**Background**

We make small electric motors and supply them to a large machine-tool builder, who reopens the price every year. The builder needs an AC servo motor with a holding brake for feed axes, some of them vertical. It drives a screw, pulley or reducer directly. When the power fails, the axis must stay where it is. This is a middle-priced product, and 6,000 a year are planned.

**Goals**

- 600 W at 3000 rpm, so 1.9 N m continuous, with 5.7 N m peak and speeds up to 4000 rpm.
- With the power off, hold at least 2 N m, even with the brake in its worst condition.
- Rotor inertia of at most 2 kg cm², for quick reversals.
- 10,000 hours of bearing life at 3000 rpm under the full shaft loads: 320 N radial, 22.5 mm in front of the mounting face, and 280 N thrust toward the motor.

**Constraints**

- Amplifier: 200 V class, 3.6 A continuous and 10.8 A peak. It reads 1,000 lines a turn, an index and three commutation signals, as differential pairs on a 5 V supply.
- Brake supply: 24 V DC, at most 0.6 A.
- Machine face: 95 H7 bore for a pilot 3 mm high, and four M8 socket-head screws on a 115 mm circle, put in from the motor's side.
- Shaft: 16 h6, standing 40 mm out of the mounting face, with a keyway 5 mm wide and 25 mm long.
- Room: 235 mm behind the mounting face and 115 mm square. On one side, cable fittings may reach 75 mm from the axis.
- Mass: at most 6.5 kg.
- Leads end in the builder's plugs: round four-pole for power, two-pole nylon for the brake, rectangular twenty-pole for the signals.
- IP44, in air up to 40 °C, without a fan.
- Each new tool must pay back at this volume. Assembly is by hand, so pieces that could go together wrongly should not fit.

The designer's answer:

**What the loads ask for**

600 W at 3000 rpm is 600 / 314 = 1.9 N m. The amplifier's currents set the torque constant: 1.9 / 3.6 and 5.7 / 10.8 both ask for 0.53 N m an ampere. The shaft load acts 32.5 mm in front of the front bearing's centre, and the bearings stand 144.5 mm apart. The front one therefore carries 320 × 177 / 144.5 = 392 N, and the rear one 72 N.

**A rotor between two limits**

I choose a permanent-magnet rotor of 40 mm over the magnets and 65 mm long. At 1.9 N m the shear on its surface is 1.9 / (2π × 0.02² × 0.065) = 12 kPa, modest enough for a motor without a fan.

- A 50 mm rotor of equal torque would be 42 mm long. As a solid steel cylinder it has 2.0 kg cm², and the shaft and brake parts add about 0.35, which breaks the limit of 2.
- A 34 mm rotor would need 90 mm, and the motor would grow from 212 to 237 mm.

The chosen rotor comes to about 1.55 kg cm².

Sixteen NdFeB magnets, 3 mm thick, sit in two rows of eight on two identical sintered steel cores. The rows are offset by 7.5 degrees. Twelve teeth and eight poles cog every 15 degrees, so the offset sets the rows against each other. Ribs on the cores place the magnets, and glue and glass tape hold them. A core put on back to front would bring the rows into line and the cogging back. So a 1.2 mm boss on each core's inner face enters a pocket in the other's, and a core turned round won't seat. A sintered stainless ring at each end can be drilled for balance. The running gap is 0.55 mm.

**Thirty-eight turns**

Each of the twelve teeth carries its own coil. A distributed winding would have longer, crossing ends, and only 23 mm of length is to spare.

Thirty-eight turns give 0.55 N m an ampere, so 1.98 N m at 3.6 A. Thirty-six would give 1.88 and fall short. Sixty would generate 208 V at 4000 rpm, against 132 V now, and leave the amplifier nothing to drive with. With 0.8 mm wire a phase has 0.87 ohms, and the copper loses 3 × 3.6² × 0.87 = 34 W when cold.

Moulded PBT end insulators, PET slot liners and PET wedges separate copper from iron. The wedges' webs also part the two phases in each slot. Half a turn out, an end insulator would put the terminal pins on the side away from the power cable. Its two pegs therefore differ, for a 3 mm and a 2 mm hole in the laminations.

**The brake goes to the front**

Behind the rear bearing, the 28 mm brake pack would push the encoder out from 14 to about 42 mm of overhang. At the front it fills a deep housing, and its magnet cup doubles as the front bearing's cap.

Nine springs press a steel armature on a friction disc, and the disc on a fixed plate. Each spring gives about 22 N, together about 200 N. With two faces at a mean radius of 29 mm, the brake holds 200 × 0.35 × 2 × 0.029, or about 4 N m, and still 2.3 N m if friction falls to 0.2. The 51 ohm coil draws 24 / 51 = 0.47 A. Its pull is estimated at 330 N when hot, and is still to be tested.

The disc drives a square hub through its flats. Play there, at the hub's key and at the armature's collars lets the held shaft rock by about 1 degree. The axis must stay where it is, so the builder must still allow this, or the hub needs a fit without play. There is no hand release.

**Bearings and thrust**

The front bearing is a 6203, rated at about 9.5 kN. With both loads the equivalent load is 0.56 × 392 + 1.7 × 280 = 700 N, and the life (9500 / 700)³ million turns, or about 14,000 hours. A 6003, at about 6 kN, would last under 5,000.

This bearing fixes the shaft. Thrust toward the motor passes from a circlip through the bearing to the cup's spigot, and through three M4 screws to the housing. The rear 6202 slides in its seat against a 60 N wave washer, so heat can lengthen the shaft freely.

The shaft is C45. At the circlip's groove, 16.2 mm across, it bends with 320 × 26.5 / 417 = 20 MPa. A notch factor of 4 makes it 81, against about 250 for C45 in rotating bending.

**One extruded body between two castings**

The frame has one section over its 110 mm, so it is a sawn length of 6063-T6 extrusion. A die casting would need 1.9 mm of draft a side at 1 degree, and would still have to be bored. The ribs come free with the section.

The front housing, rear bracket and encoder cover change shape along the axis. They are A380 die castings, turned at their fits. Scooped corners let the M8 screws in. Just behind the flange their 13 mm heads clear by less than 1 mm, so a normal 16 mm washer won't fit.

The frame is shrunk on the stator with 0.09 mm of interference. Aluminium outgrows steel by that much at about 95 °C above room temperature, so a lug on the laminations lies in an extruded groove and takes the torque.

**Reading the shaft**

The amplifier wants line counts, so a resolver would need a converter. I use a glass disc with 1,000 lines between an infrared lamp and a sensor board. Four counts a line make 0.09 degrees. The disc runs true within 0.02 mm, which at the track's 14.5 mm radius is 0.08 degrees, under one count.

A pin in the hub finds a slot in line with the shaft's keyways. Slots in the encoder base allow 8 degrees of trim each way, and notches in the board let a driver reach their screws. Two slots straight across from each other would also take the base half a turn out, so one stands 15 degrees off that line, more than the trim can make up.

**Cables and sealing**

Power and brake leads leave under two identical die-cast covers, the signal cable through an M16 gland. A 6 mm bush brings the brake cable up to the power cable's 8 mm, so one cover and one gasket serve both. A crimped hexagon ferrule behind the cover's notch takes pull and twist on the power cable, and the earth core has slack so that it parts last.

A V-ring seals the shaft, moulded gaskets the lead covers, and an O-ring the encoder cover. The joints between housing, frame and bracket are bare machined faces.

**Tools and hand assembly**

For 6,000 a year I plan dies, moulds and a lamination tool, the more readily where one tool makes two pieces: rotor core, end insulator, balance ring, lead cover and gasket. A pin places the brake and a dowel the frame. The bracket and the encoder cover each have one screw 3 mm off the pattern, so they fit one way only.

1. The wound stator goes into the hot frame.
2. The rotor is built, balanced and magnetised. The brake, released by 24 V, slides over its hub, and the bearings follow.
3. Rotor and brake enter the front housing, and three screws from the front clamp them.
4. Stator, rear bracket and encoder follow. The motor is back-driven to set the commutation, then closed.

The encoder opens from the rear, but its cover needs about 28 mm to clear the wiring and the room leaves 23, so the motor must come off. The brake needs the motor off the machine.

**Check against the brief**

- Continuous torque: to be tested. The winding gives 1.98 N m at 3.6 A by calculation, but its temperature without a fan is not proven. Magnets lose about 0.11% of their flux a degree, so 35 degrees more use up the margin. Continuous and peak torque must be worked out with hot magnets; if short, the stack must grow.
- Peak torque: to be tested. Saturation leaves an estimated 5.8 N m against 5.7, a thin margin.
- 4000 rpm: met on voltage, with 132 V generated and at most 112 × 4 / 3 = 149 V needed at 3.6 A, of 200 V.
- Holding torque: to be tested. It is 2.3 N m by calculation at a friction of 0.2, but that a worn or dirty lining stays above this is not proven.
- Inertia: met, about 1.55 of 2 kg cm² by estimate.
- Bearing life: met by calculation, about 14,000 hours against 10,000.
- Amplifier signals and brake supply: met, with 1,000 lines, index and three commutation tracks as RS-422 pairs on 5 V, and 0.47 of 0.6 A.
- Machine face: met, with a 95 h7 pilot and for M8 screws without washers.
- Shaft: met. It is 16 h6 over all 40 mm, and the keyway is as asked. A thicker land for the seal would take 6 mm of that length, so the V-ring, whose size takes 15.5 to 17.5 mm, sits on the 16 mm itself, over the last 4.5 mm before the face. The land that holds the circlip lies behind the face.
- Room: met, with 212 of 235 mm length, 101 of 115 mm across, and the gland 65.5 of 75 mm from the axis.
- Mass: met, 5.6 of 6.5 kg.
- Plugs: met: round with three poles and earth, two-pole nylon, rectangular twenty-pole.
- IP44: to be tested, above all at the bare joints.
- 40 °C air: to be tested. The encoder board may reach about 90 °C, but its GH sockets are rated for 85 °C and must change. No sensor watches the winding, so overload protection rests with the amplifier.
- Hand assembly: met for the brake, frame, bracket, encoder cover, rotor cores, end insulators and encoder base, which each fit one way only. Open for the wound core, which also enters the frame end for end: it needs a second, narrower lug, not opposite the first.
- Price and tool payback: not costed, and to be worked out before any tool is ordered.

**Next step**

Test the brake with a lining that is both worn and dirty before release, since a vertical axis hangs on it.

design.py (build123d, millimetres) builds the pieces and their assembly, and ends with product, the parts list, where each made piece names the folder of its shop programs. Its other words: bodies: what moves as one, the first standing still; joins: how the copies of a body hold; joints: a tree, each at 0 in the pose drawn; after: joints that move first; flexible: thin and springy; stops: copies that meet at the end of a range; springs: their two ends; cables: drawn only; order: each copy with the way it comes from, and how far; show: about six seconds of the product at work; stands: false if it is held, hung or bolted down; mounted: what a wall, door or bench holds; yearly: how many are made in a year; spec: the ratings, loads, sizes and flows of such a product; drives: what moves each axis; tools: tool points with their payload; tolerances: datums, sizes and fits that matter, by piece. Part 1 of 3:

FILE: design.py
"""Round pieces are built about their own z, which lies along the shaft and points to the rear; their -x is the side of the lead covers.
A size that ends in _AT is a station: the distance behind the mounting face."""
import math
from functools import cache

from build123d import *


# Flange and front housing
FLANGE = 100
FLANGE_T = 10
FLANGE_CORNER_D = 135
BOLT_CIRCLE, BOLT_HOLE = 115, 9  # IEC 60072 flange FF115
PILOT_D, PILOT_H = 95, 3  # h7
RECESS_D, LEDGE_AT = 84, 1
TROUGH_D, TROUGH_W, TROUGH_AT = 71, 6, 3
BOSS_D, BOSS_AT = 56, -1.5
HOUSING_L = 51
HOUSING_ARM = 65.4
SCOOP_R = 10
DRAFT, CORE_DRAFT = 1, 1.3
STOCK, ROOT_R = 0.5, 0.8  # on cast faces that are turned, and in cast inside corners
HOUSING_BORE, HOUSING_FLOOR_AT, TROUGH_BACK_AT = 88, 4, 6
HOUSING_WALL, SCOOP_WALL, TIE_BOSS_D, SPIGOT_W = 4, 3.3, 9, 28  # the corners are cored out
SEAL_RECESS_D = 26.5
FRONT_HUB_D, SHAFT_HOLE, FRONT_RELIEF_D, FRONT_RELIEF_AT = 48, 18, 34, 2
POST_D, PIN_POST_D, RIB = 9, 7, 3  # ribbed posts guide the face screws and take the brake's locating pin
REGISTER_D, SPIGOT_H, REGISTER_DEPTH = 92, 3, 3.5  # H7 in the frame
SPIGOT_PLAY = 0.06
LEAD_IN = 0.5
TIE_PITCH = (89, 57)
TIE_POCKET_D, TIE_SEAT_AT = 9, 6.5
FACE_SCREW_CIRCLE, FACE_SCREW_ANGLE, FACE_SEAT_D, FACE_SEAT_AT = 71, 90, 9, 3.5
M3_CLEAR, M4_CLEAR = 3.4, 4.5

# A spring pin ISO 8752 3 x 12 clocks the brake in the front housing, and a dowel ISO 2338 the frame
SPRING_PIN_D, SPRING_PIN_L, SPRING_PIN_WALL, SPRING_PIN_CHAMFER, SPRING_PIN_SLOT = 3, 12, 0.6, 0.6, 0.36
SPRING_PIN_OUT, PIN_SEAT_DEPTH, PIN_CLEAR, PIN_CLEAR_DEPTH = 5, 8, 3.3, 6
BRAKE_PIN_ANGLE = 50
DOWEL_D, DOWEL_PILOT, DOWEL_CLEAR, DOWEL_REAM, DOWEL_DRILL = 2, 1.8, 2.3, 5, 6
FRAME_DOWEL, FRAME_DOWEL_L = (46.7, 13), 10

# Frame
FRAME, FRAME_ARM, FRAME_L = 101, 64, 110
FRAME_EDGE_R = 0.5
LAND, GROOVE_W, GROOVE_PITCH, GROOVES = 11, 2.8, 5.3, 5
GROOVE_DEPTH = 3
SIDE_GROOVE_PITCH, SIDE_GROOVE_W, SIDE_GROOVE_DEPTH = 44, 3, 1.5
SHOULDER_BORE, SHOULDER_L, HEAD_ROOM_D = 83, 3, 86  # the stator's stop, and the room round the terminal pins
LUG_ANGLE, LUG_W, LUG_H, LUG_R, LUG_PLAY = 60, 4, 1.5, 0.5, 0.5  # the stator's lug lies in an extruded groove and takes the torque when the frame is hot
TIE_THREAD, TIE_DRILL = 13, 16  # depths
AXIS_HEIGHT = FRAME / 2

# Rear bracket and encoder cover
BRACKET_AT, BRACKET_T = HOUSING_L + FRAME_L, 5
REAR_HUB_D, REAR_HUB_H, BRACKET_SPIGOT_BORE, BRACKET_SCREW_PITCH = 43, 14, 86, (90, 52)
CAP_AT, CAP_L, CAP_D, CAP_EDGE_R = BRACKET_AT + BRACKET_T, 46, 80.8, 2.5
CAP_WALL, CAP_FOOT_D, CAP_FOOT_T, CAP_EAR_D, CAP_SCREW_PITCH = 2.5, 84, 4, 8, (50, 85)
ODD_SCREW = 3  # one screw of the bracket and one of the cover stand so far off their patterns: each fits one way round
CAP_SEAT_D, CAP_SEAT_H, CAP_SEAT_BORE = 76, 5, 68
O_RING_BORE, O_RING_CORD, O_GROOVE_D, O_GROOVE_W, O_GROOVE_Z = 73, 1.5, 73.6, 2, 1.5
GLAND_AT, GLAND_BOSS_D, GLAND_SEAT = 190, 22, 42.5

# Cable gland M16 x 1.5, in a tapped boss and so without its locknut
CABLE_GLAND_D = 16  # entry thread, major diameter
CABLE_GLAND_TL = 8  # length of the entry thread, from the hexagon
CABLE_GLAND_RING = 1  # sealing ring under the hexagon, squeezed
CABLE_GLAND_S = 19  # spanner size of body and dome nut
CABLE_GLAND_H = 23  # height above the panel, tightened
CABLE_GLAND_HEX = 5.5  # top of the body's hexagon above the panel
CABLE_GLAND_NECK = 16.1  # neck inside the dome nut
CABLE_GLAND_SEAL = 13.2  # outside of the seal
CABLE_GLAND_CMAX = 10  # thickest cable

# Lead covers and nameplate
COVER = (24, 33)
COVER_H, COVER_WALL, COVER_DRAFT, COVER_R = 10.5, 2, 2, 1.2
COVER_SCREWS = [(-7, 11.5), (7, 11.5), (-7, -11.5)]
COVER_POCKET_D, COVER_POCKET_DEPTH = 7.4, 2.6
COVER_BOSS = 4.2  # from a screw's centre to the chamber
BRAKE_COVER_AT, POWER_COVER_AT = 38.5, 147.5
BRAKE_COVER_SEAT, SEAT_MARGIN, SEAT_R = 48.8, 1.2, 3.5  # milled flat, from the axis, and open toward the joint face
GASKET_T, GASKET_FITTED, STOP_D = 1, 0.8, 5.4  # a bare stop under each screw keeps the squeeze at 20%, and earths the cover on its unpainted seat
NOTCH_D, NOTCH_DRAFT, SADDLE_H, SADDLE_GRIP = 7.6, 4, 3, 0.1  # notch and saddle squeeze the cable's sheath all round
NOTCH_EDGE_R = 0.8  # where the cable bends away
FERRULE_AF, FERRULE_BORE, FERRULE_L, FERRULE_Y = 8.8, 7.2, 3.5, 3.2  # crimped on the power cable's sheath: it bears behind the notch, and its hexagon can't turn under the cover
BRAKE_LEAD_HOLE, POWER_LEAD_HOLE, LEAD_HOLE_D = (-5.5, 0), (0, -4), 7  # under the covers
GROMMET_BORE, GROMMET_L, GROMMET_RIM_D, GROMMET_RIM = 5.8, 8.5, 8.4, 0.8
SPLICE_D, SPLICE_L, SPLICE_DEPTH, SPLICE_MOUTHS = 4.2, 10, 4, [(0.5, -3), (6, -3)]  # they join the brake coil's leads to the cable
EARTH_SCREW = (6.7, 2)  # under the power cover
NAMEPLATE, NAMEPLATE_R, NAMEPLATE_T, NAMEPLATE_AT = (26, 30), 0.5, 0.2, 92

# Bearings (bore, outside, width, outside of the inner ring, ball)
FRONT_BEARING, FRONT_BEARING_AT = (17, 40, 12, 24.4, 6.7), 4
REAR_BEARING, REAR_BEARING_AT = (15, 35, 11, 21.4, 6), 149
CLAMP_GAP = 0.25  # the brake cup is the front bearing's cap: the face screws draw its spigot onto the outer ring, and it stays clear of the housing
WAVE_WASHER_OD, WAVE_WASHER_ID, WAVE_WASHER_T, WAVE_WASHER_HIGH = 34.6, 29, 0.4, 1.7

# Brake: 2.3 N m, 24 V, 11 W
CUP_AT, CUP_D, CUP_H, CUP_BORE, CUP_RELIEF_D = 18, 80, 17, 30, 34
CUP_SPIGOT_H = CUP_AT - FRONT_BEARING_AT - FRONT_BEARING[2]
HUB_FACE_AT = CUP_AT - CLAMP_GAP
COIL_POCKET, COIL_POCKET_DEPTH = (42, 62), 13
CUP_NOTCH_W, CUP_LEAD_Z, CUP_SLEEVE = 5, 13.5, (4.4, 0.25, 8.8)  # the notch is open to the pole face, so the leads go in with the coil; their sleeve: bore, wall, length
CUP_M4, CUP_M3 = (11, 14), (8, 11)  # thread and drill depths
SPRINGS, SPRING_ANGLE, SPRING_POCKET_D, SPRING_POCKET_DEPTH = 9, 30, 5.4, 10
SPRING_D, SPRING_WIRE, SPRING_COILS, SPRING_FREE = 5, 0.7, 8, 16  # 22 N each as fitted
BRAKE_GAP = 0.2
SPRING_FITTED = SPRING_POCKET_DEPTH + BRAKE_GAP
PLATE_D, PLATE_T, ARMATURE_BORE, FIXED_PLATE_BORE, SINK_D = 79, 2.8, 32, 46, 6.8
DISC_D, LINING_BORE, DISC_T, DISC_WEB, DISC_LEAD_IN = 63.5, 52, 5, 4, 0.4  # the collars keep the loose disc within reach of the hub's lead-in
COLLAR_D, COLLAR_BORE, COLLAR_ANGLE, COLLAR_PLAY = 6.5, 3.2, 10, 0.2
COLLAR_L = BRAKE_GAP + PLATE_T + DISC_T
HUB_AF, HUB_CORNER_D, HUB_CORNER_R, HUB_L, HUB_BORE = 30, 38, 2, 16, 22  # the hub's seat ends as the front bearing's shoulder, DIN 5418
HUB_PLAY, HUB_CORNER_PLAY, HUB_END_PLAY, HUB_CLEAR, HUB_LEAD_IN = 0.1, 0.6, 0.1, 1, 0.7  # only the flats drive
PUNCH_LAND = 0.2  # the flat at the foot of a sintered chamfer
HUB_KEY, HUB_KEY_L, HUB_KEY_DEPTH, HUB_KEYWAY_DEPTH = 6, 14, 3.5, 2.8  # DIN 6885
KEYWAY_PLAY, KEYWAY_R = 0.05, 0.15  # D10 in the hub and the rotor cores
BOBBIN_D, BOBBIN_WALL, BOBBIN_H, BOBBIN_PLAY, POTTING_BELOW = 60.8, 0.9, 11.6, 0.3, 0.4
WINDING_D = 58  # 27 layers; the leads' joints and the tape lie over them, within the flanges
POLE_AT = CUP_AT + CUP_H
ARMATURE_AT = POLE_AT + BRAKE_GAP
DISC_AT = ARMATURE_AT + PLATE_T
HUB_AT = DISC_AT + HUB_CLEAR

# Stator: a coil on each tooth, four in series a phase, in star; 0.55 N m an ampere, 33 V at 1000 rpm, 0.87 ohms a phase
STATOR_AT, STATOR_D, STATOR_BORE, SHRINK_FIT = 68, 85, 41.5, 0.09
TURNS, WIRE = 38, 0.8
SHEET, SHEETS = 0.5, 130
STACK = SHEET * SHEETS
TEETH, TOOTH_W = 12, 6
SLOT_TOP, SLOT_BOTTOM, SLOT_MOUTH, SLOT_TOP_R, SLOT_BOTTOM_R = 22.75, 37, 2.5, 0.4, 1
PEG_CIRCLE, PEG_HOLES, PEG_L = 79, (3, 2), 3  # unlike, so that an end insulator fits one way round
LINER_T, LINER_LIP_R, LINER_PAST = 0.35, 0.7, 2.5  # its lips lie under the tooth tips, as far as the slot's mouth
WEDGE_T, WEDGE_PLAY, WEDGE_R, WEDGE_WEB, WEDGE_TO = 1, 0.05, 0.4, 0.8, 36.3  # its head laps the liner's lips, and its web parts the slot's two phases
LINER_L = STACK + 2 * LINER_PAST
WEDGE_FROM = SLOT_TOP + LINER_T
INSULATOR_D, INSULATOR_BORE, INSULATOR_T, INSULATOR_WALL, INSULATOR_H = 82, 75.6, 4, 2, 11
CAP_HOLLOW_W, CAP_HOLLOW_H = 2.4, 2  # the tooth caps are cored from below
GUARD_FROM, GUARD_T, GUARD_W, GUARD_H = 20.9, 1.3, 8.8, 7
LINK_Z, LINK_PITCH, LINK_NOTCH_W, LINK_NOTCH_Y = 4.8, 2.2, 3.4, 4  # each phase's links lie round the insulator's wall at the height of their own notches
COIL_FROM, COIL_TO, COIL_BEND_R = 22.6, 35.5, 2
COIL_GAP = 2.4  # the lane of the winding needle, which is 2 wide
PIN_CIRCLE, PIN_D, PIN_L, PIN_DEPTH, PIN_BOSS_D = 75.6, 1.5, 13, 5, 3.8
PHASE_TEETH, STAR_TOOTH = (3, 4, 5), 1  # the teeth that carry the pins U, V, W and the star point

# Rotor: 8 poles in two rows, on two like cores that face each other on one key
CORE_D, CORE_BORE, CORE_FIT, CORE_L = 34, 21, 0.03, STACK / 2
CORE_KEY, CORE_KEY_L, CORE_KEY_DEPTH, CORE_KEYWAY_DEPTH = 4, 45, 2.5, 1.8  # DIN 6885; it clocks the cores, and their shrink fit carries the torque
CORE_RIB_W, CORE_RIB_H, CORE_RIB_R = 1.9, 0.8, 0.3  # the ribs set the magnets' pitch
CORE_MARK_D, CORE_MARK_DEPTH = 3, 0.4  # a dimple in the end that faces outward
CORE_BOSS_D, CORE_BOSS_H, CORE_BOSS_PLAY = 3, 1.2, 0.2  # on the end that faces inward; it enters the other core's pocket, and a core turned round won't seat
RING_D, RING_T = 39, 4  # unmagnetic rings stop the magnets, and are drilled to balance the rotor in two planes
CORE_SEAT_AT, CORE_SEAT_L = STATOR_AT - RING_T, STACK + 2 * RING_T
POLES, MAGNET_T, MAGNET_L, MAGNET_ARC, MAGNET_CROWN_R, ROW_SKEW, BAND_T = 8, 3, 32.3, 38, 7.5, 7.5, 0.2
CROWN_CENTRE = CORE_D / 2 + MAGNET_T - MAGNET_CROWN_R

# Shaft
SHAFT_D, SHAFT_OUT = 16, 40  # h6
KEY_W, KEY_L, KEY_DEPTH, KEY_AT, KEY_ANGLE = 5, 25, 3, -22.5, 126  # DIN 6885
END_SINK_D, END_GUARD_D = 6.5, 10.5  # DIN 332: the centre, and the 120 degree sink that guards it at the drive end
END_GUARD_DEPTH = (END_GUARD_D - END_SINK_D) / 2 * math.tan(math.radians(30))
END_THREAD, END_DRILL = 10, 14  # M4 in both ends
CLIP_LAND_D, CLIP_LAND_AT, CLIP_RAMP, CLIP_RAMP_R = 16.9, 1, 0.5, 1  # it holds the bearing's circlip, and lies behind the mounting face
V_RING_AT, V_RING_LIP_D = -4.5, 25.5
V_RING_SECTION, V_RING_BODY, V_RING_FITTED = 3, 3.4, 4.5  # V-16A, 5.5 wide when free
SEAL_FACE_AT = V_RING_AT + V_RING_FITTED
K5, SLIP, CLOSE_SLIP = 0.005, 0.02, 0.01  # the middle of k5 (+0.001 to +0.009) over a bearing's bore; under the brake hub's and the encoder hub's bore
SHAFT_COLLAR_D, REAR_SHOULDER_D, STUB_D, SHAFT_END_AT = 25, 20, 10, 174
STUB_SLOT_W, STUB_SLOT_L, STUB_SLOT_DEPTH = 2.55, 5, 1.2  # in line with the keyways: it takes the encoder hub's pin
BEARING_CLIP = (16.2, 1, 1.1, 3.8, 2.3, 1.7)  # DIN 471 17 x 1: groove, thickness, groove width, lug, back, hole
HUB_CLIP = (21, 1.2, 1.3, 4.2, 2.8, 2)  # DIN 471 22 x 1.2

# Encoder: 1000 lines, index and three commutation tracks
BASE_D, BASE_FLAT, BASE_T, BASE_BORE, BASE_SPIGOT_D, BASE_SPIGOT_H = 62, 29.5, 3, 16, 20, 2.5
BASE_PLAY = 0.02
BASE_SCREW_CIRCLE, BASE_SLOT_ANGLES, BASE_POST_ANGLE = 52, (120, 285), 90  # the slots stand 15 degrees off a half turn, more than their trim: the base fits one way round
BASE_SLOT_ARC = 16  # ribs, key, slot, pin and the stator's lug bring the commutation within 4 degrees; the slots trim the rest
ENCODER_PIN_D, ENCODER_PIN_SEAT, ENCODER_PIN_PILOT = 2.5, 2.48, 2.3  # the hub's pin and the board's dowels are m6, and tight in their H7 seats, which alone hold them
BOARD_DOWEL_ANGLES, BOARD_DOWEL_L, BOARD_DOWEL_IN, DOWEL_POST_D = (165, 0), 6, 4, 5
BOARD_DOWEL_HOLE, BOARD_DOWEL_SLOT = 2.55, 3.1  # a hole beside the sensor, and a slot across from it
BASE_POST_D, BOARD_Z, BOARD_THREAD, BOARD_DRILL = 5.6, 14.2, 6, 8.5
SHROUD_BORE, SHROUD_WALL, SHROUD_H = 37, 2, 12
TRACK_R, LAMP_D, LAMP_H, LAMP_Z, LAMP_RIM_D, LAMP_BOSS_D, LAMP_BOSS_H = 14.5, 4.7, 5, 4.5, 5.4, 8, 8
LAMP_ANGLE, CHANNEL_W, CHANNEL_H = 180, 3, 1.4
CODE_HUB_D, CODE_HUB_GRIP, CODE_SEAT_D, CODE_SEAT_Z, CODE_SEAT_T, CODE_HUB_TOP = 14, 6, 20, 3, 1.5, 4.5
CODE_PIN_Z, CODE_PIN_FROM, CODE_PIN_L = -3, 4, 4
CODE_DISC_D, CODE_DISC_BORE, CODE_DISC_T = 33.2, 13, 1
CODE_PILOT_D = 12.7  # it leaves the disc room to be centred by its tracks
SHIM = (8, 4, 0.5)  # its thickness is picked so that 0.8 lies between the disc and the sensor
CODE_HUB_AT = SHAFT_END_AT + SHIM[2]
BOARD_D, BOARD_BORE, BOARD_T, BOARD_HOLE = 60, 10, 1.6, 2.7
ACCESS_FROM, ACCESS_W, ACCESS_R = 23.2, 13, 2  # notches in the board: a driver reaches the base's screws while the commutation is set
SIGNAL_SOCKET, SIGNAL_WAYS = (20, 2.5, -90), 15  # x, y and turn on the board
LAMP_SOCKET = (-23.5, 0, 90)
SOCKET_PITCH, SOCKET_DEEP, SOCKET_H, SOCKET_PLUG_H = 1.25, 4.25, 4.05, 7.3  # JST GH
BOARD_TOP_AT = CAP_AT + BOARD_Z + BOARD_T

POWER_CABLE_D, POWER_SLEEVE_D, BRAKE_CABLE_D, ENCODER_CABLE_D = 8, 12, 6, 8
POWER_PLUG = Plane((-106.6, 28.6, 13.9), z_dir=(0.651, 0.758, 0.035), x_dir=(0.758, -0.651, 0))
PLUG_BODY_D, PLUG_BODY_L, PLUG_RING_D, PLUG_RING_L, PLUG_RIBS, PLUG_NOSE_D, PLUG_L, PLUG_NUT_AF = (23.6, 25.6), 47, 31, 22, 24, 18.6, 87, 19
PLUG_FLAT_ANGLE, PLUG_DIMPLE, PLUG_DIMPLE_D = -45, (-1, 4), 1.5
HOOD, HOOD_CHAMFER, HOOD_LATCH, HOOD_LATCH_Z = (39, 18, 52), 9, (30, 2, 5), 13
ENCODER_PLUG = Plane((-151.5, -6, HOOD[1] / 2), z_dir=(-0.06, 1, 0), x_dir=(-1, -0.06, 0))
NYLON_PITCH, NYLON_TUBE_D, NYLON_L = 6.4, 7, 24
BRAKE_PLUG = Plane((-130.5, 143, (NYLON_PITCH + NYLON_TUBE_D) / 2), z_dir=(-0.45, 0.9, 0), x_dir=(0, 0, 1))

FROM_BASE = (Align.CENTER, Align.CENTER, Align.MIN)
FROM_TOP = (Align.CENTER, Align.CENTER, Align.MAX)


def slope(degrees):
    return math.tan(math.radians(degrees))


def polar(radius, degrees):
    return radius * math.cos(math.radians(degrees)), radius * math.sin(math.radians(degrees))


def circle_of(diameter, count, start):
    return [polar(diameter / 2, start + 360 * k / count) for k in range(count)]


def corners_of(pitch):
    return [(sx * pitch[0] / 2, sy * pitch[1] / 2) for sx, sy in ((1, 1), (-1, 1), (-1, -1), (1, -1))]


TIE_HOLES = corners_of(TIE_PITCH)
BRAKE_PIN = polar(FACE_SCREW_CIRCLE / 2, BRAKE_PIN_ANGLE)
BRACKET_SCREWS = [(BRACKET_SCREW_PITCH[0] / 2, BRACKET_SCREW_PITCH[1] / 2 - ODD_SCREW), *corners_of(BRACKET_SCREW_PITCH)[1:]]
BOLT_HOLES = circle_of(BOLT_CIRCLE, 4, 45)
FACE_SCREWS = circle_of(FACE_SCREW_CIRCLE, 3, FACE_SCREW_ANGLE)
SPRING_SEATS = circle_of(FACE_SCREW_CIRCLE, SPRINGS, SPRING_ANGLE)
COLLAR_SEATS = circle_of(FACE_SCREW_CIRCLE, 3, COLLAR_ANGLE)
CAP_SCREWS = [(CAP_SCREW_PITCH[0] / 2 - ODD_SCREW, CAP_SCREW_PITCH[1] / 2), *corners_of(CAP_SCREW_PITCH)[1:]]
BASE_SCREWS = [polar(BASE_SCREW_CIRCLE / 2, angle) for angle in BASE_SLOT_ANGLES]
BOARD_SCREWS = circle_of(BASE_SCREW_CIRCLE, 3, BASE_POST_ANGLE)
BOARD_DOWELS = [polar(BASE_SCREW_CIRCLE / 2, angle) for angle in BOARD_DOWEL_ANGLES]
PEGS = circle_of(PEG_CIRCLE, 2, 0)
TOOTH_ANGLE = 360 / TEETH
PINS = [polar(PIN_CIRCLE / 2, TOOTH_ANGLE * k) for k in (*PHASE_TEETH, STAR_TOOTH)]


def rounded_outline(points, plane=Plane.XY):
    """A face through corners (x, y) or (x, y, radius)."""
    with BuildSketch() as sketch:
        Polygon(*[p[:2] for p in points], align=None)
        for radius in sorted({p[2] for p in points if len(p) > 2}):
            wanted = [p[:2] for p in points if p[2:] == (radius,)]
            fillet([v for v in sketch.vertices() if any(math.dist((v.X, v.Y), p) < 1e-4 for p in wanted)], radius)
    face = sketch.face()
    return plane * (face if face.normal_at().Z > 0 else -face)


def turned(points, mode=Mode.ADD):
    """Revolves corners (radius, z) or (radius, z, fillet) about z, in the part that is being built."""
    revolve(rounded_outline(points, Plane.XZ), Axis.Z, mode=mode)


def roots(part, *levels):
    """The circles where rings and bosses stand on the faces at these heights."""
    return [e for e in part.edges().filter_by(GeomType.CIRCLE) if e.is_closed and any(math.isclose(e.arc_center.Z, z) for z in levels)]


def bush(outside, bore, length, edge=0.0):
    with BuildPart() as part:
        with BuildSketch():
            Circle(outside / 2)
            Circle(bore / 2, mode=Mode.SUBTRACT)
        extrude(amount=length)
        if edge:
            chamfer(part.edges().filter_by(GeomType.CIRCLE), edge)
    return part.part


def tapped(thread, pitch, depth, bored):
    """The room of a blind tapped hole under z = 0, with its drill's point."""
    core = (thread - pitch) / 2
    with BuildPart() as hole:
        turned([(0, 0), (thread / 2, 0), (thread / 2, -depth), (core, -depth), (core, -bored), (0, -bored - core * slope(20))])
    return hole.part


def drilled(diameter, depth):
    """The room of a blind hole under z = 0, with its drill's point."""
    r = diameter / 2
    with BuildPart() as hole:
        turned([(0, 0), (r, 0), (r, -depth), (0, -depth - r * slope(20))])
    return hole.part


def dowel_seat(reamed, pilot):
    with BuildPart() as hole:
        add(drilled(pilot, DOWEL_DRILL))
        Cylinder(reamed / 2, DOWEL_REAM, align=FROM_TOP)
    return hole.part


def facing_front(z):
    return Plane((0, 0, z), x_dir=(1, 0, 0), z_dir=(0, 0, -1))


def front_places(points, z):
    """Places at these x, y whose z points to the front."""
    return [Pos(x, y) * facing_front(z).location for x, y in points]


def lead_side(distance, z):
    """A plane on the side of the lead covers: x to the rear, y up, z outward."""
    return Plane((-distance, 0, z), x_dir=(0, 0, 1), z_dir=(-1, 0, 0))


def cross_corners(across, arm, edge):
    """The body's outline: a square whose corners are scooped out for the mounting bolts."""
    a, b = across / 2, arm / 2
    quarter = [(a, b, edge), (b, b, SCOOP_R), (b, a, edge)]
    return [(x * c - y * s, x * s + y * c, r) for c, s in ((1, 0), (0, 1), (-1, 0), (0, -1)) for x, y, r in quarter]


# ---------------------------------------------------------------- housings

def brake_room():
    """Round where the spigot's four segments stand, and cored out to an even wall between them, past the tie screws."""
    top, scoop_pitch = HOUSING_L + SPIGOT_H, HOUSING_ARM + 2 * SCOOP_R
    with BuildPart() as room:
        with BuildSketch(Plane.XY.offset(top)) as section:
            Rectangle(FLANGE - 2 * HOUSING_WALL, FLANGE - 2 * HOUSING_WALL)
            with Locations(corners_of((scoop_pitch, scoop_pitch))):
                Circle(SCOOP_R + SCOOP_WALL, mode=Mode.SUBTRACT)
            with Locations(TIE_HOLES):
                Circle(TIE_BOSS_D / 2, mode=Mode.SUBTRACT)
            fillet(section.vertices(), 2.4)
            for turn in (0, 90):
                Rectangle(FLANGE, SPIGOT_W, rotation=turn, mode=Mode.SUBTRACT)
            Circle(HOUSING_BORE / 2)
            fillet([v for v in section.vertices() if math.isclose(min(abs(v.X), abs(v.Y)), SPIGOT_W / 2) and math.hypot(v.X, v.Y) > HOUSING_BORE / 2 + 0.1], 2.4)
            fillet([v for v in section.vertices() if math.isclose(min(abs(v.X), abs(v.Y)), SPIGOT_W / 2) and math.isclose(math.hypot(v.X, v.Y), HOUSING_BORE / 2)], 1)
        extrude(amount=HOUSING_FLOOR_AT - top, taper=CORE_DRAFT)
        fillet(room.faces().sort_by(Axis.Z)[0].edges(), 1)
    return room.part


@cache
def front_housing_casting():
    parting, top = -STOCK, HOUSING_L + SPIGOT_H
    grown = 2 * STOCK * slope(DRAFT)
    bearing_r, hub_top = FRONT_BEARING[1] / 2 - STOCK, HUB_FACE_AT + STOCK
    trough_in, trough_out = (TROUGH_D - TROUGH_W) / 2, (TROUGH_D + TROUGH_W) / 2
    with BuildPart() as casting:
        with BuildSketch(Plane.XY.offset(parting)) as flange:
            Rectangle(FLANGE + grown, FLANGE + grown)
            Circle(FLANGE_CORNER_D / 2, mode=Mode.INTERSECT)
            fillet(flange.vertices(), 2)
        extrude(amount=FLANGE_T + STOCK, taper=DRAFT)
        extrude(rounded_outline(cross_corners(FLANGE + grown, HOUSING_ARM, 2), Plane.XY.offset(parting)), amount=HOUSING_L + 2 * STOCK, taper=DRAFT)
        # Spigot and pilot
        turned([(0, HOUSING_L), (REGISTER_D / 2 + STOCK + 0.2, HOUSING_L), (REGISTER_D / 2 + STOCK, top), (0, top)])
        turned([(0, 0), (PILOT_D / 2 + STOCK + 0.2, 0), (PILOT_D / 2 + STOCK, -PILOT_H), (0, -PILOT_H)])
        add(brake_room(), mode=Mode.SUBTRACT)
        with Locations([(x, y, HOUSING_L + STOCK) for x, y in corners_of((FLANGE + SPIGOT_W, FLANGE + SPIGOT_W))]):
            Box(FLANGE - 3, FLANGE - 3, SPIGOT_H, align=FROM_BASE, mode=Mode.SUBTRACT)
        # Bearing hub, posts and ribs
        turned([(0, HOUSING_FLOOR_AT - 1), (trough_out + 3.5, HOUSING_FLOOR_AT - 1), (trough_out + 0.5, TROUGH_BACK_AT, 1),
                (FRONT_HUB_D / 2 + 0.4, TROUGH_BACK_AT, 1.5), (FRONT_HUB_D / 2, hub_top), (0, hub_top)])
        with BuildSketch(Plane.XY.offset(hub_top)):
            with Locations(FACE_SCREWS):
                Circle(POST_D / 2)
            with Locations(BRAKE_PIN):
                Circle(PIN_POST_D / 2)
        extrude(amount=HOUSING_FLOOR_AT - 0.5 - hub_top, taper=-2)
        with BuildSketch(Plane.XY.offset(CUP_AT - 1.5)):
            with PolarLocations(FACE_SCREW_CIRCLE / 2, 3, FACE_SCREW_ANGLE):
                Rectangle((FACE_SCREW_CIRCLE - FRONT_HUB_D) / 2 + 1, RIB, align=(Align.MAX, Align.CENTER))
            with PolarLocations(FACE_SCREW_CIRCLE / 2, 1, BRAKE_PIN_ANGLE):
                Rectangle((FACE_SCREW_CIRCLE - FRONT_HUB_D) / 2 + 1, RIB, align=(Align.MAX, Align.CENTER))
        extrude(amount=TROUGH_BACK_AT + 0.5 - CUP_AT, taper=-3)
        turned([(0, hub_top), (bearing_r, hub_top), (bearing_r - 0.5, FRONT_BEARING_AT + STOCK, ROOT_R), (FRONT_RELIEF_D / 2, FRONT_BEARING_AT + STOCK),
                (FRONT_RELIEF_D / 2 - 0.3, FRONT_RELIEF_AT, 1), (SHAFT_HOLE / 2 - STOCK, FRONT_RELIEF_AT), (SHAFT_HOLE / 2 - STOCK - 0.2, SEAL_FACE_AT), (0, SEAL_FACE_AT)], Mode.SUBTRACT)
        # The face inside the pilot: the V-ring's recess, boss, ledges and trough
        turned([(0, -PILOT_H), (0, SEAL_FACE_AT), (SEAL_RECESS_D / 2, SEAL_FACE_AT, 0.5), (SEAL_RECESS_D / 2 + 0.2, BOSS_AT, 0.5),
                (BOSS_D / 2 - 0.2, BOSS_AT, 1), (BOSS_D / 2 + 0.3, LEDGE_AT, 0.8), (trough_in - 1, LEDGE_AT, 1), (trough_in + 0.7, TROUGH_AT, 1),
                (trough_out - 0.2, TROUGH_AT, 1), (trough_out + 1.5, LEDGE_AT, 1), (RECESS_D / 2 - 0.4, LEDGE_AT, 0.8), (RECESS_D / 2, -PILOT_H)], Mode.SUBTRACT)
        # Cored leads of the bolt holes and of the tie screws' pockets
        for points, size, depth in ((BOLT_HOLES, BOLT_HOLE, FLANGE_T + STOCK), (TIE_HOLES, TIE_POCKET_D, TIE_SEAT_AT)):
            with BuildSketch(Plane.XY.offset(parting)):
                with Locations(points):
                    Circle((size - STOCK) / 2)
            extrude(amount=depth, taper=3, mode=Mode.SUBTRACT)
    return casting.part


def make_front_housing():
    far, spigot_r, top = FLANGE, (REGISTER_D - SPIGOT_PLAY) / 2, HOUSING_L + SPIGOT_H
    seat_r, pilot_r = FRONT_BEARING[1] / 2, PILOT_D / 2
    side = lead_side(BRAKE_COVER_SEAT, BRAKE_COVER_AT)
    with BuildPart() as housing:
        add(front_housing_casting())
        # Turned: mounting face and pilot, joint face and spigot, the face of hub and posts, and the bearing seat
        turned([(far, 0), (pilot_r, 0), (pilot_r, LEAD_IN - PILOT_H), (pilot_r - LEAD_IN, -PILOT_H), (far, -PILOT_H)], Mode.SUBTRACT)
        turned([(far, HOUSING_L), (spigot_r, HOUSING_L), (spigot_r, top - LEAD_IN), (spigot_r - LEAD_IN, top), (far, top)], Mode.SUBTRACT)
        turned([(0, CUP_AT + 1), (CUP_D / 2 + 1, CUP_AT + 1), (CUP_D / 2 + 1, HUB_FACE_AT), (seat_r + LEAD_IN, HUB_FACE_AT), (seat_r, HUB_FACE_AT - LEAD_IN), (seat_r, FRONT_BEARING_AT),
                (SHAFT_HOLE / 2, FRONT_BEARING_AT), (SHAFT_HOLE / 2, -PILOT_H), (0, -PILOT_H)], Mode.SUBTRACT)
        with Locations(front_places(BOLT_HOLES, 0)):
            Hole(BOLT_HOLE / 2, FLANGE_T + 1)
        with Locations(front_places(TIE_HOLES, 0)):
            CounterBoreHole(M4_CLEAR / 2, TIE_POCKET_D / 2, TIE_SEAT_AT, HOUSING_L + 1)
        with Locations(front_places(FACE_SCREWS, 0)):
            CounterBoreHole(M4_CLEAR / 2, FACE_SEAT_D / 2, FACE_SEAT_AT, CUP_AT + 1)
        for size, place in ((PIN_CLEAR, (*BRAKE_PIN, HUB_FACE_AT)), (DOWEL_CLEAR, (*FRAME_DOWEL, HOUSING_L))):
            add(Pos(place) * drilled(size, PIN_CLEAR_DEPTH), mode=Mode.SUBTRACT)
        # Seat of the brake lead's cover
        with BuildSketch(side):
            with Locations((SEAT_R, 0)):
                RectangleRounded(COVER[0] + 2 * (SEAT_MARGIN + SEAT_R), COVER[1] + 2 * SEAT_MARGIN, SEAT_R)
        extrude(amount=2, mode=Mode.SUBTRACT)
        with BuildSketch(side):
            with Locations(COVER_SCREWS):
                Circle(1.5)  # M3
            with Locations(BRAKE_LEAD_HOLE):
                Circle(LEAD_HOLE_D / 2)
        extrude(amount=-10, mode=Mode.SUBTRACT)
    return housing.part


def frame_corners():
    """The extruded section: ribs above and below, two grooves in each side."""
    a, b, r = FRAME / 2, FRAME_ARM / 2, FRAME_EDGE_R
    low, high, floor = (SIDE_GROOVE_PITCH - SIDE_GROOVE_W) / 2, (SIDE_GROOVE_PITCH + SIDE_GROOVE_W) / 2, a - SIDE_GROOVE_DEPTH
    quarter = [(a, low, r), (floor, low, r), (floor, high, r), (a, high, r), (a, b, r), (b, b, SCOOP_R), (b, a, r)]
    for k in reversed(range(GROOVES)):
        near = LAND / 2 + k * GROOVE_PITCH
        quarter += [(near + GROOVE_W, a, r), (near + GROOVE_W, a - GROOVE_DEPTH, r), (near, a - GROOVE_DEPTH, r), (near, a, r)]
    half = quarter + [(-x, y, r) for x, y, r in reversed(quarter)]
    return half + [(-x, -y, r) for x, y, r in half]


def lug_groove():
    half, floor = (LUG_W + LUG_PLAY) / 2, STATOR_D / 2 + LUG_H + LUG_PLAY
    return rounded_outline([(0, -half), (floor, -half, 0.8), (floor, half, 0.8), (0, half)]).rotate(Axis.Z, LUG_ANGLE)


def make_frame():
    register, stator_end = REGISTER_D / 2, STATOR_AT + STACK - HOUSING_L
    with BuildPart() as frame:
        extrude(rounded_outline(frame_corners()), amount=FRAME_L)
        turned([(0, 0), (register + LEAD_IN, 0), (register, LEAD_IN), (register, REGISTER_DEPTH), (STATOR_D / 2 + LEAD_IN, REGISTER_DEPTH), (STATOR_D / 2, REGISTER_DEPTH + 2),
                (STATOR_D / 2, stator_end), (SHOULDER_BORE / 2, stator_end), (SHOULDER_BORE / 2, stator_end + SHOULDER_L), (HEAD_ROOM_D / 2, stator_end + SHOULDER_L),
                (HEAD_ROOM_D / 2, FRAME_L - REGISTER_DEPTH), (register, FRAME_L - REGISTER_DEPTH), (register, FRAME_L - LEAD_IN), (register + LEAD_IN, FRAME_L), (0, FRAME_L)], Mode.SUBTRACT)
        extrude(lug_groove(), amount=FRAME_L, mode=Mode.SUBTRACT)
        tie_hole = tapped(4, 0.7, TIE_THREAD, TIE_DRILL)
        with Locations(front_places(TIE_HOLES, 0), [(x, y, FRAME_L) for x, y in BRACKET_SCREWS]):
            add(tie_hole, mode=Mode.SUBTRACT)
        seat = dowel_seat(DOWEL_D, DOWEL_PILOT)
        with Locations(front_places([FRAME_DOWEL], 0)):
            add(seat, mode=Mode.SUBTRACT)
        with BuildSketch(lead_side(FRAME / 2, POWER_COVER_AT - HOUSING_L)):
            with Locations(*COVER_SCREWS, EARTH_SCREW):
                Circle(1.5)  # M3
            with Locations(POWER_LEAD_HOLE):
                Circle(LEAD_HOLE_D / 2)
        extrude(amount=-13, mode=Mode.SUBTRACT)
    return frame.part


REAR_FLOOR = REAR_BEARING_AT + REAR_BEARING[2] + WAVE_WASHER_HIGH - BRACKET_AT


@cache
def rear_bracket_casting():
    back, top, seat_r = BRACKET_T + STOCK, BRACKET_T + CAP_SEAT_H, REAR_BEARING[1] / 2 - STOCK
    with BuildPart() as casting:
        extrude(rounded_outline(cross_corners(FRAME, FRAME_ARM, 1), Plane.XY.offset(-STOCK)), amount=back + STOCK, taper=2)
        turned([(BRACKET_SPIGOT_BORE / 2 - 0.3, 0), (BRACKET_SPIGOT_BORE / 2, -SPIGOT_H), (REGISTER_D / 2 + STOCK, -SPIGOT_H), (REGISTER_D / 2 + STOCK + 0.2, 0)])
        turned([(CAP_SEAT_BORE / 2 - 0.4, BRACKET_T), (CAP_SEAT_D / 2 + STOCK + 0.3, BRACKET_T), (CAP_SEAT_D / 2 + STOCK, top), (CAP_SEAT_BORE / 2, top)])
        fillet(roots(casting, -STOCK, back), ROOT_R)
        turned([(0, 0), (REAR_HUB_D / 2 + 3, 0), (REAR_HUB_D / 2 + 3, -STOCK), (REAR_HUB_D / 2 + 0.5, -STOCK, 1.5), (REAR_HUB_D / 2, -REAR_HUB_H), (0, -REAR_HUB_H)])
        turned([(0, -REAR_HUB_H), (seat_r, -REAR_HUB_H), (seat_r - 0.6, REAR_FLOOR - STOCK, ROOT_R), (BASE_SPIGOT_D / 2 - STOCK, REAR_FLOOR - STOCK),
                (BASE_SPIGOT_D / 2 - STOCK - 0.4, back), (0, back)], Mode.SUBTRACT)
    return casting.part


def make_rear_bracket():
    far, spigot_r, cap_r, top = FRAME, (REGISTER_D - SPIGOT_PLAY) / 2, (CAP_SEAT_D - SPIGOT_PLAY) / 2, BRACKET_T + CAP_SEAT_H
    seat_r, hole_r, groove = REAR_BEARING[1] / 2, BASE_SPIGOT_D / 2, BRACKET_T + O_GROOVE_Z
    with BuildPart() as bracket:
        add(rear_bracket_casting())
        # Turned: joint face and spigot, the cover's seat with its O-ring groove, bearing seat and encoder seat
        turned([(far, 0), (spigot_r, 0), (spigot_r, LEAD_IN - SPIGOT_H), (spigot_r - LEAD_IN, -SPIGOT_H), (far, -SPIGOT_H)], Mode.SUBTRACT)
        turned([(far, BRACKET_T), (cap_r, BRACKET_T), (cap_r, groove), (O_GROOVE_D / 2, groove), (O_GROOVE_D / 2, groove + O_GROOVE_W), (cap_r, groove + O_GROOVE_W),
                (cap_r, top - LEAD_IN), (cap_r - LEAD_IN, top), (far, top)], Mode.SUBTRACT)
        turned([(0, -REAR_HUB_H), (seat_r + LEAD_IN, -REAR_HUB_H), (seat_r, LEAD_IN - REAR_HUB_H), (seat_r, REAR_FLOOR), (hole_r, REAR_FLOOR), (hole_r, BRACKET_T - LEAD_IN),
                (hole_r + LEAD_IN, BRACKET_T), (BASE_D / 2 + 1, BRACKET_T), (BASE_D / 2 + 1, top), (0, top)], Mode.SUBTRACT)
        with BuildSketch(Plane.XY.offset(BRACKET_T)):
            with Locations(BRACKET_SCREWS):
                Circle(M4_CLEAR / 2)
            with Locations(CAP_SCREWS, BASE_SCREWS):
                Circle(1.5)  # M3
        extrude(amount=-BRACKET_T - STOCK, mode=Mode.SUBTRACT)
    return bracket.part


def gland_plane(distance):
    return lead_side(distance, GLAND_AT - CAP_AT)


def encoder_room():
    inside, deep = CAP_SEAT_D / 2 - STOCK, CAP_L - CAP_WALL
    with BuildPart() as room:
        turned([(0, 0), (inside, 0), (inside - deep * slope(CORE_DRAFT), deep, 1.5), (0, deep)])
    return room.part


@cache
def encoder_cover_casting():
    with BuildPart() as casting:
        turned([(0, 0), (CAP_D / 2, 0), (CAP_D / 2 - CAP_L * slope(DRAFT), CAP_L, CAP_EDGE_R), (0, CAP_L)])
        with BuildSketch() as foot:
            Circle(CAP_FOOT_D / 2)
            RectangleRounded(CAP_SCREW_PITCH[0] + CAP_EAR_D, CAP_SCREW_PITCH[1] + CAP_EAR_D, CAP_EAR_D / 2)
            fillet(foot.vertices().filter_by_position(Axis.Y, -CAP_FOOT_D / 2, CAP_FOOT_D / 2), 3)
        extrude(amount=CAP_FOOT_T, taper=3)
        fillet(roots(casting, CAP_FOOT_T), ROOT_R)
        with BuildSketch(gland_plane(GLAND_SEAT)):
            Circle(GLAND_BOSS_D / 2)
        extrude(amount=-10, taper=-3)
        fillet(casting.edges(Select.NEW), ROOT_R)
        add(encoder_room(), mode=Mode.SUBTRACT)
        with BuildSketch(gland_plane(GLAND_SEAT)):
            Circle(CABLE_GLAND_D / 2 - 1.2)
        extrude(amount=-11, taper=2.5, mode=Mode.SUBTRACT)
    return casting.part


def make_encoder_cover():
    seat = CAP_SEAT_D / 2
    with BuildPart() as cover:
        add(encoder_cover_casting())
        turned([(0, 0), (seat + LEAD_IN, 0), (seat, 2 * LEAD_IN), (seat, CAP_SEAT_H + 1), (0, CAP_SEAT_H + 1)], Mode.SUBTRACT)
        with Locations([(x, y, CAP_FOOT_T) for x, y in CAP_SCREWS]):
            Hole(M3_CLEAR / 2, CAP_FOOT_T)
        with Locations(gland_plane(GLAND_SEAT)):
            Hole(CABLE_GLAND_D / 2, 12)
    return cover.part


def chamber_corners():
    """The room for the cores under a lead cover; it passes the three screw bosses."""
    x, y = COVER[0] / 2 - COVER_WALL, COVER[1] / 2 - COVER_WALL
    boss_x, boss_y = COVER_SCREWS[2][0] + COVER_BOSS, COVER_SCREWS[2][1] + COVER_BOSS
    return [(x, -y, 1.5), (x, -boss_y, 1.5), (-x, -boss_y, 1.5), (-x, boss_y, 1.5), (boss_x, boss_y, 1.5), (boss_x, -y, 1.5)]


def notch_half_width(z):
    """Of the cable's notch, at this height over a lead cover's underside."""
    return NOTCH_D / 2 / math.cos(math.radians(NOTCH_DRAFT)) + (POWER_CABLE_D / 2 - z) * slope(NOTCH_DRAFT)


def make_lead_cover():
    middle, foot, flank = POWER_CABLE_D / 2, notch_half_width(0), polar(NOTCH_D / 2, NOTCH_DRAFT)
    with BuildPart() as cover:
        with BuildSketch():
            RectangleRounded(*COVER, COVER_R)
        extrude(amount=COVER_H, taper=COVER_DRAFT)
        fillet(cover.faces().sort_by(Axis.Z)[-1].edges(), 0.6)
        extrude(rounded_outline(chamber_corners()), amount=COVER_H - COVER_WALL, taper=3.5, mode=Mode.SUBTRACT)
        fillet(cover.edges().filter_by_position(Axis.Z, COVER_H - COVER_WALL - 0.01, COVER_H - COVER_WALL + 0.01), 0.6)
        with BuildSketch(Plane.XZ):
            with BuildLine():
                Polyline((-flank[0], middle + flank[1]), (-foot, 0), (foot, 0), (flank[0], middle + flank[1]))
                ThreePointArc((flank[0], middle + flank[1]), (0, middle + NOTCH_D / 2), (-flank[0], middle + flank[1]))
            make_face()
        extrude(amount=-COVER[1], mode=Mode.SUBTRACT)
        fillet([e for e in cover.edges(Select.NEW) if e.center().Y > COVER[1] / 2 - 1 and e.center().Z > 1], NOTCH_EDGE_R)
        with Locations(COVER_SCREWS):
            Cone(STOP_D / 2 - 0.1, STOP_D / 2, GASKET_FITTED, align=FROM_TOP)
        with Locations([(x, y, -GASKET_FITTED) for x, y in COVER_SCREWS]):
            Cone(M3_CLEAR / 2, M3_CLEAR / 2 + 0.5, GASKET_FITTED + COVER_H - COVER_POCKET_DEPTH, align=FROM_BASE, mode=Mode.SUBTRACT)
        with Locations([(x, y, COVER_H) for x, y in COVER_SCREWS]):
            Cone(COVER_POCKET_D / 2 - 0.3, COVER_POCKET_D / 2, COVER_POCKET_DEPTH, align=FROM_TOP, mode=Mode.SUBTRACT)
    return cover.part


def make_lead_gasket():
    """As moulded: the cover and the cable press into it."""
    low, high = GASKET_T, GASKET_T + SADDLE_H
    foot, horn = (notch_half_width(z - GASKET_FITTED) + SADDLE_GRIP for z in (low, high))
    with BuildPart() as gasket:
        with BuildSketch():
            RectangleRounded(*COVER, COVER_R)
            add(rounded_outline(chamber_corners()), mode=Mode.SUBTRACT)
            with Locations(COVER_SCREWS):
                Circle(STOP_D / 2, mode=Mode.SUBTRACT)
        extrude(amount=GASKET_T)
        # The saddle fills the notch under the cable
        with BuildSketch(Plane.XZ.offset(-COVER[1] / 2)):
            Polygon((-foot, low), (foot, low), (horn, high), (-horn, high), align=None)
            with Locations((0, GASKET_FITTED + POWER_CABLE_D / 2 + SADDLE_GRIP)):
                Circle(NOTCH_D / 2, mode=Mode.SUBTRACT)
        extrude(amount=COVER_BOSS + 3)
    return gasket.part


def make_nameplate():
    with BuildPart() as plate:
        with BuildSketch():
            RectangleRounded(*NAMEPLATE, NAMEPLATE_R)
        extrude(amount=NAMEPLATE_T)
    return plate.part


# ---------------------------------------------------------------- stator

def slot_half_width(radius, inset=0.0):
    """From the middle of a slot to the tooth's flank."""
    return radius * slope(TOOTH_ANGLE / 2) - (TOOTH_W / 2 + inset) / math.cos(math.radians(TOOTH_ANGLE / 2))


def slot_corners():
    """A slot along +x, open to the bore."""
    half = [(STATOR_BORE / 2 - 1.5, -SLOT_MOUTH / 2), (SLOT_TOP, -SLOT_MOUTH / 2), (SLOT_TOP, -slot_half_width(SLOT_TOP), SLOT_TOP_R),
            (SLOT_BOTTOM, -slot_half_width(SLOT_BOTTOM), SLOT_BOTTOM_R)]
    return half + [(x, -y, *r) for x, y, *r in reversed(half)]


def make_stator_lamination():
    slot = rounded_outline(slot_corners())
    with BuildPart() as sheet:
        with BuildSketch():
            Circle((STATOR_D + SHRINK_FIT) / 2)
            RectangleRounded(STATOR_D / 2 + LUG_H, LUG_W, LUG_R, rotation=LUG_ANGLE, align=(Align.MIN, Align.CENTER))
            Circle(STATOR_BORE / 2, mode=Mode.SUBTRACT)
            with PolarLocations(0, TEETH, TOOTH_ANGLE / 2):
                add(slot, mode=Mode.SUBTRACT)
            for place, hole in zip(PEGS, PEG_HOLES):
                with Locations(place):
                    Circle(hole / 2, mode=Mode.SUBTRACT)
        extrude(amount=SHEET)
    return sheet.part

def make_slot_liner():
    floor, lip = SLOT_BOTTOM - LINER_T, SLOT_MOUTH / 2
    half = [(SLOT_BOTTOM, slot_half_width(SLOT_BOTTOM), SLOT_BOTTOM_R), (SLOT_TOP, slot_half_width(SLOT_TOP), LINER_LIP_R), (SLOT_TOP, lip), (WEDGE_FROM, lip),
            (WEDGE_FROM, slot_half_width(WEDGE_FROM, LINER_T), LINER_LIP_R - LINER_T), (floor, slot_half_width(floor, LINER_T), SLOT_BOTTOM_R - LINER_T)]
    with BuildPart() as liner:
        extrude(rounded_outline(half + [(x, -y, *r) for x, y, *r in reversed(half)]), amount=LINER_L)
    return liner.part


def wedge_section():
    """A T, as it lies in a slot along +x."""
    back, inset = WEDGE_FROM + WEDGE_T, LINER_T + WEDGE_PLAY
    half = [(WEDGE_FROM, slot_half_width(WEDGE_FROM, inset), WEDGE_R), (back, slot_half_width(back, inset), WEDGE_R / 2), (back, WEDGE_WEB / 2, WEDGE_R), (WEDGE_TO, WEDGE_WEB / 2, WEDGE_R / 2)]
    return rounded_outline(half + [(x, -y, r) for x, y, r in reversed(half)])


def make_slot_wedge():
    with BuildPart() as wedge:
        extrude(wedge_section(), amount=LINER_L)
    return wedge.part


def link_height(tooth):
    """Over the stack's end: where the links of this tooth's phase lie."""
    return LINK_Z + LINK_PITCH * (tooth % 3)


def make_end_insulator():
    wall_in = INSULATOR_BORE / 2
    with BuildPart() as insulator:
        turned([(wall_in, 0), (INSULATOR_D / 2, 0), (INSULATOR_D / 2 - 0.05, INSULATOR_WALL), (wall_in + INSULATOR_WALL + 0.15, INSULATOR_WALL),
                (wall_in + INSULATOR_WALL, INSULATOR_H), (wall_in + 0.2, INSULATOR_H)])
        # Two notches beside each tooth lead the wire in and out
        half = LINK_NOTCH_W / 2
        for k in range(TEETH):
            floor = link_height(k) - WIRE / 2
            wider = (INSULATOR_H - floor) * slope(DRAFT)
            for y in (-LINK_NOTCH_Y, LINK_NOTCH_Y):
                notch = rounded_outline([(y - half, floor, 0.4), (y + half, floor, 0.4), (y + half + wider, INSULATOR_H), (y - half - wider, INSULATOR_H)], Plane.YZ.offset(COIL_TO))
                extrude(notch.rotate(Axis.Z, k * TOOTH_ANGLE), amount=INSULATOR_D / 2 - COIL_TO, mode=Mode.SUBTRACT)
        # A cap on each tooth, rounded for the wire, and a guard toward the bore
        cap = rounded_outline([(-TOOTH_W / 2, 0), (TOOTH_W / 2, 0), (TOOTH_W / 2 - 0.05, INSULATOR_T, COIL_BEND_R), (0.05 - TOOTH_W / 2, INSULATOR_T, COIL_BEND_R)], Plane.YZ.offset(GUARD_FROM + GUARD_T / 2))
        for k in range(TEETH):
            extrude(cap.rotate(Axis.Z, k * TOOTH_ANGLE), amount=wall_in + 0.5 - GUARD_FROM - GUARD_T / 2)
        with BuildSketch():
            with PolarLocations(GUARD_FROM + GUARD_T / 2, TEETH):
                Rectangle(GUARD_T, GUARD_W)
        extrude(amount=GUARD_H, taper=DRAFT)
        with BuildSketch():
            with PolarLocations((COIL_FROM + COIL_TO) / 2, TEETH):
                SlotOverall(COIL_TO - COIL_FROM, CAP_HOLLOW_W)
        extrude(amount=CAP_HOLLOW_H, taper=3, mode=Mode.SUBTRACT)
        with Locations(PINS):
            Cone(PIN_BOSS_D / 2 + 0.08, PIN_BOSS_D / 2 - 0.08, INSULATOR_H, align=FROM_BASE)
        with Locations([(x, y, INSULATOR_H) for x, y in PINS]):
            Hole(PIN_D / 2 + 0.05, PIN_DEPTH)
        for place, hole in zip(PEGS, PEG_HOLES):
            with Locations(place):
                Cone(hole / 2 - 0.2, hole / 2 - 0.08, PEG_L, align=FROM_TOP)
    return insulator.part


def coil_build(radius):
    """How thick the winding lies on the tooth at this distance from the axis."""
    return slot_half_width(radius, LINER_T) + (TOOTH_W / 2 + LINER_T) * (1 / math.cos(math.radians(TOOTH_ANGLE / 2)) - 1) - COIL_GAP / 2


def make_stator_coil():  # its turns are drawn as one body
    wide, long = TOOTH_W + 2 * LINER_T, STACK + 2 * INSULATOR_T
    with BuildPart() as coil:
        for radius in (COIL_FROM, COIL_TO):
            build = coil_build(radius)
            with BuildSketch(Plane.YZ.offset(radius)):
                RectangleRounded(wide + 2 * build, long + 2 * build, COIL_BEND_R + build)
        loft(ruled=True)
        with BuildSketch(Plane.YZ):
            RectangleRounded(wide, long, COIL_BEND_R - 0.5)
        extrude(amount=STATOR_D / 2, mode=Mode.SUBTRACT)
        with Locations(Rot(0, 0, TOOTH_ANGLE / 2), Rot(0, 0, -TOOTH_ANGLE / 2)):  # the wedges press it back from the slots' mouths
            Box(WEDGE_FROM + WEDGE_T, 2 * slot_half_width(WEDGE_FROM + WEDGE_T), 2 * STACK, align=(Align.MIN, Align.CENTER, Align.CENTER), mode=Mode.SUBTRACT)
    return coil.part


def make_terminal_pin():
    with BuildPart() as pin:
        Cylinder(PIN_D / 2, PIN_L, align=FROM_BASE)
        chamfer(pin.edges().filter_by(GeomType.CIRCLE), 0.3)
    return pin.part


# ---------------------------------------------------------------- rotor

def shaft_steps():
    """(from, to, diameter) along the shaft, in stations."""
    bearing_end, core_end, hub_end = FRONT_BEARING_AT + FRONT_BEARING[2], CORE_SEAT_AT + CORE_SEAT_L, HUB_AT + HUB_L
    rear_end = REAR_BEARING_AT + REAR_BEARING[2]
    return [(-SHAFT_OUT, CLIP_LAND_AT - CLIP_RAMP, SHAFT_D), (CLIP_LAND_AT, FRONT_BEARING_AT, CLIP_LAND_D), (FRONT_BEARING_AT, bearing_end, FRONT_BEARING[0] + K5),
            (bearing_end, hub_end, HUB_BORE - SLIP), (hub_end, CORE_SEAT_AT, SHAFT_COLLAR_D), (CORE_SEAT_AT, core_end, CORE_BORE + CORE_FIT),
            (core_end, REAR_BEARING_AT, REAR_SHOULDER_D), (REAR_BEARING_AT, rear_end, REAR_BEARING[0] + K5), (rear_end, SHAFT_END_AT, STUB_D - CLOSE_SLIP)]


CLIP_GROOVES = [(FRONT_BEARING_AT, BEARING_CLIP), (HUB_AT - HUB_END_PLAY, HUB_CLIP)]  # each ends at its station
KEYWAYS = [(KEY_AT, KEY_L, KEY_W, SHAFT_D / 2 - KEY_DEPTH), (HUB_AT + HUB_L / 2, HUB_KEY_L, HUB_KEY, HUB_BORE / 2 - HUB_KEY_DEPTH),  # middle, length, width, floor
           (STATOR_AT + CORE_L, CORE_KEY_L, CORE_KEY, CORE_BORE / 2 - CORE_KEY_DEPTH), (SHAFT_END_AT, 2 * STUB_SLOT_L, STUB_SLOT_W, STUB_D / 2 - STUB_SLOT_DEPTH)]
SHAFT_EDGE = 0.4


def shaft_contour(steps):
    """Corners (radius, z) of the steps, with a chamfer wherever a step stands over its neighbour and no ramp leads up to it."""
    points = []
    for k, (start, end, diameter) in enumerate(steps):
        r, before, after = diameter / 2, steps[k - 1][2] if k else 0, steps[k + 1][2] if k + 1 < len(steps) else 0
        ramp = k and steps[k - 1][1] < start
        points += [(r - SHAFT_EDGE, start), (r, start + SHAFT_EDGE)] if diameter > before + 2 * SHAFT_EDGE and not ramp else [(r, start)]
        points += [(r, end - SHAFT_EDGE), (r - SHAFT_EDGE, end)] if diameter > after + 2 * SHAFT_EDGE else [(r, end)]
    return points


def make_shaft():
    with BuildPart() as shaft:
        turned([(0, -SHAFT_OUT), *shaft_contour(shaft_steps()), (0, SHAFT_END_AT)])
        fillet(roots(shaft, CLIP_LAND_AT - CLIP_RAMP), CLIP_RAMP_R)
        for end, (root, _, wide, *_) in CLIP_GROOVES:
            turned([(root / 2, end - wide), (SHAFT_COLLAR_D, end - wide), (SHAFT_COLLAR_D, end), (root / 2, end)], Mode.SUBTRACT)
        for middle, length, width, floor in KEYWAYS:
            with BuildSketch(Plane((floor, 0, middle), x_dir=(0, 0, 1), z_dir=(1, 0, 0))):
                SlotOverall(length, width)
            extrude(amount=width, mode=Mode.SUBTRACT)
        end_hole = tapped(4, 0.7, END_THREAD, END_DRILL)
        with Locations(facing_front(-SHAFT_OUT)):
            Cone(0, END_GUARD_D / 2, END_GUARD_D / 2 / slope(60), align=FROM_TOP, mode=Mode.SUBTRACT)
        with Locations(facing_front(END_GUARD_DEPTH - SHAFT_OUT), Plane.XY.offset(SHAFT_END_AT)):
            add(end_hole, mode=Mode.SUBTRACT)
            Cone(0, END_SINK_D / 2, END_SINK_D / 2 / slope(30), align=FROM_TOP, mode=Mode.SUBTRACT)
    return shaft.part


def sintered_lead_ins(bore, length):
    """Chamfers both mouths of a bore, in the part that is being built."""
    land = bore / 2 + PUNCH_LAND
    for end, inward in ((0, LEAD_IN), (length, -LEAD_IN)):
        turned([(0, end), (land + LEAD_IN, end), (land, end + inward), (0, end + inward)], Mode.SUBTRACT)


def keyed_bore(bore, key, depth, stock):
    """DIN 6885, with the keyway along +x."""
    with BuildSketch() as section:
        Circle(bore / 2 - stock)
        RectangleRounded(bore / 2 + depth, key + KEYWAY_PLAY, KEYWAY_R, align=(Align.MIN, Align.CENTER))
    return section.sketch
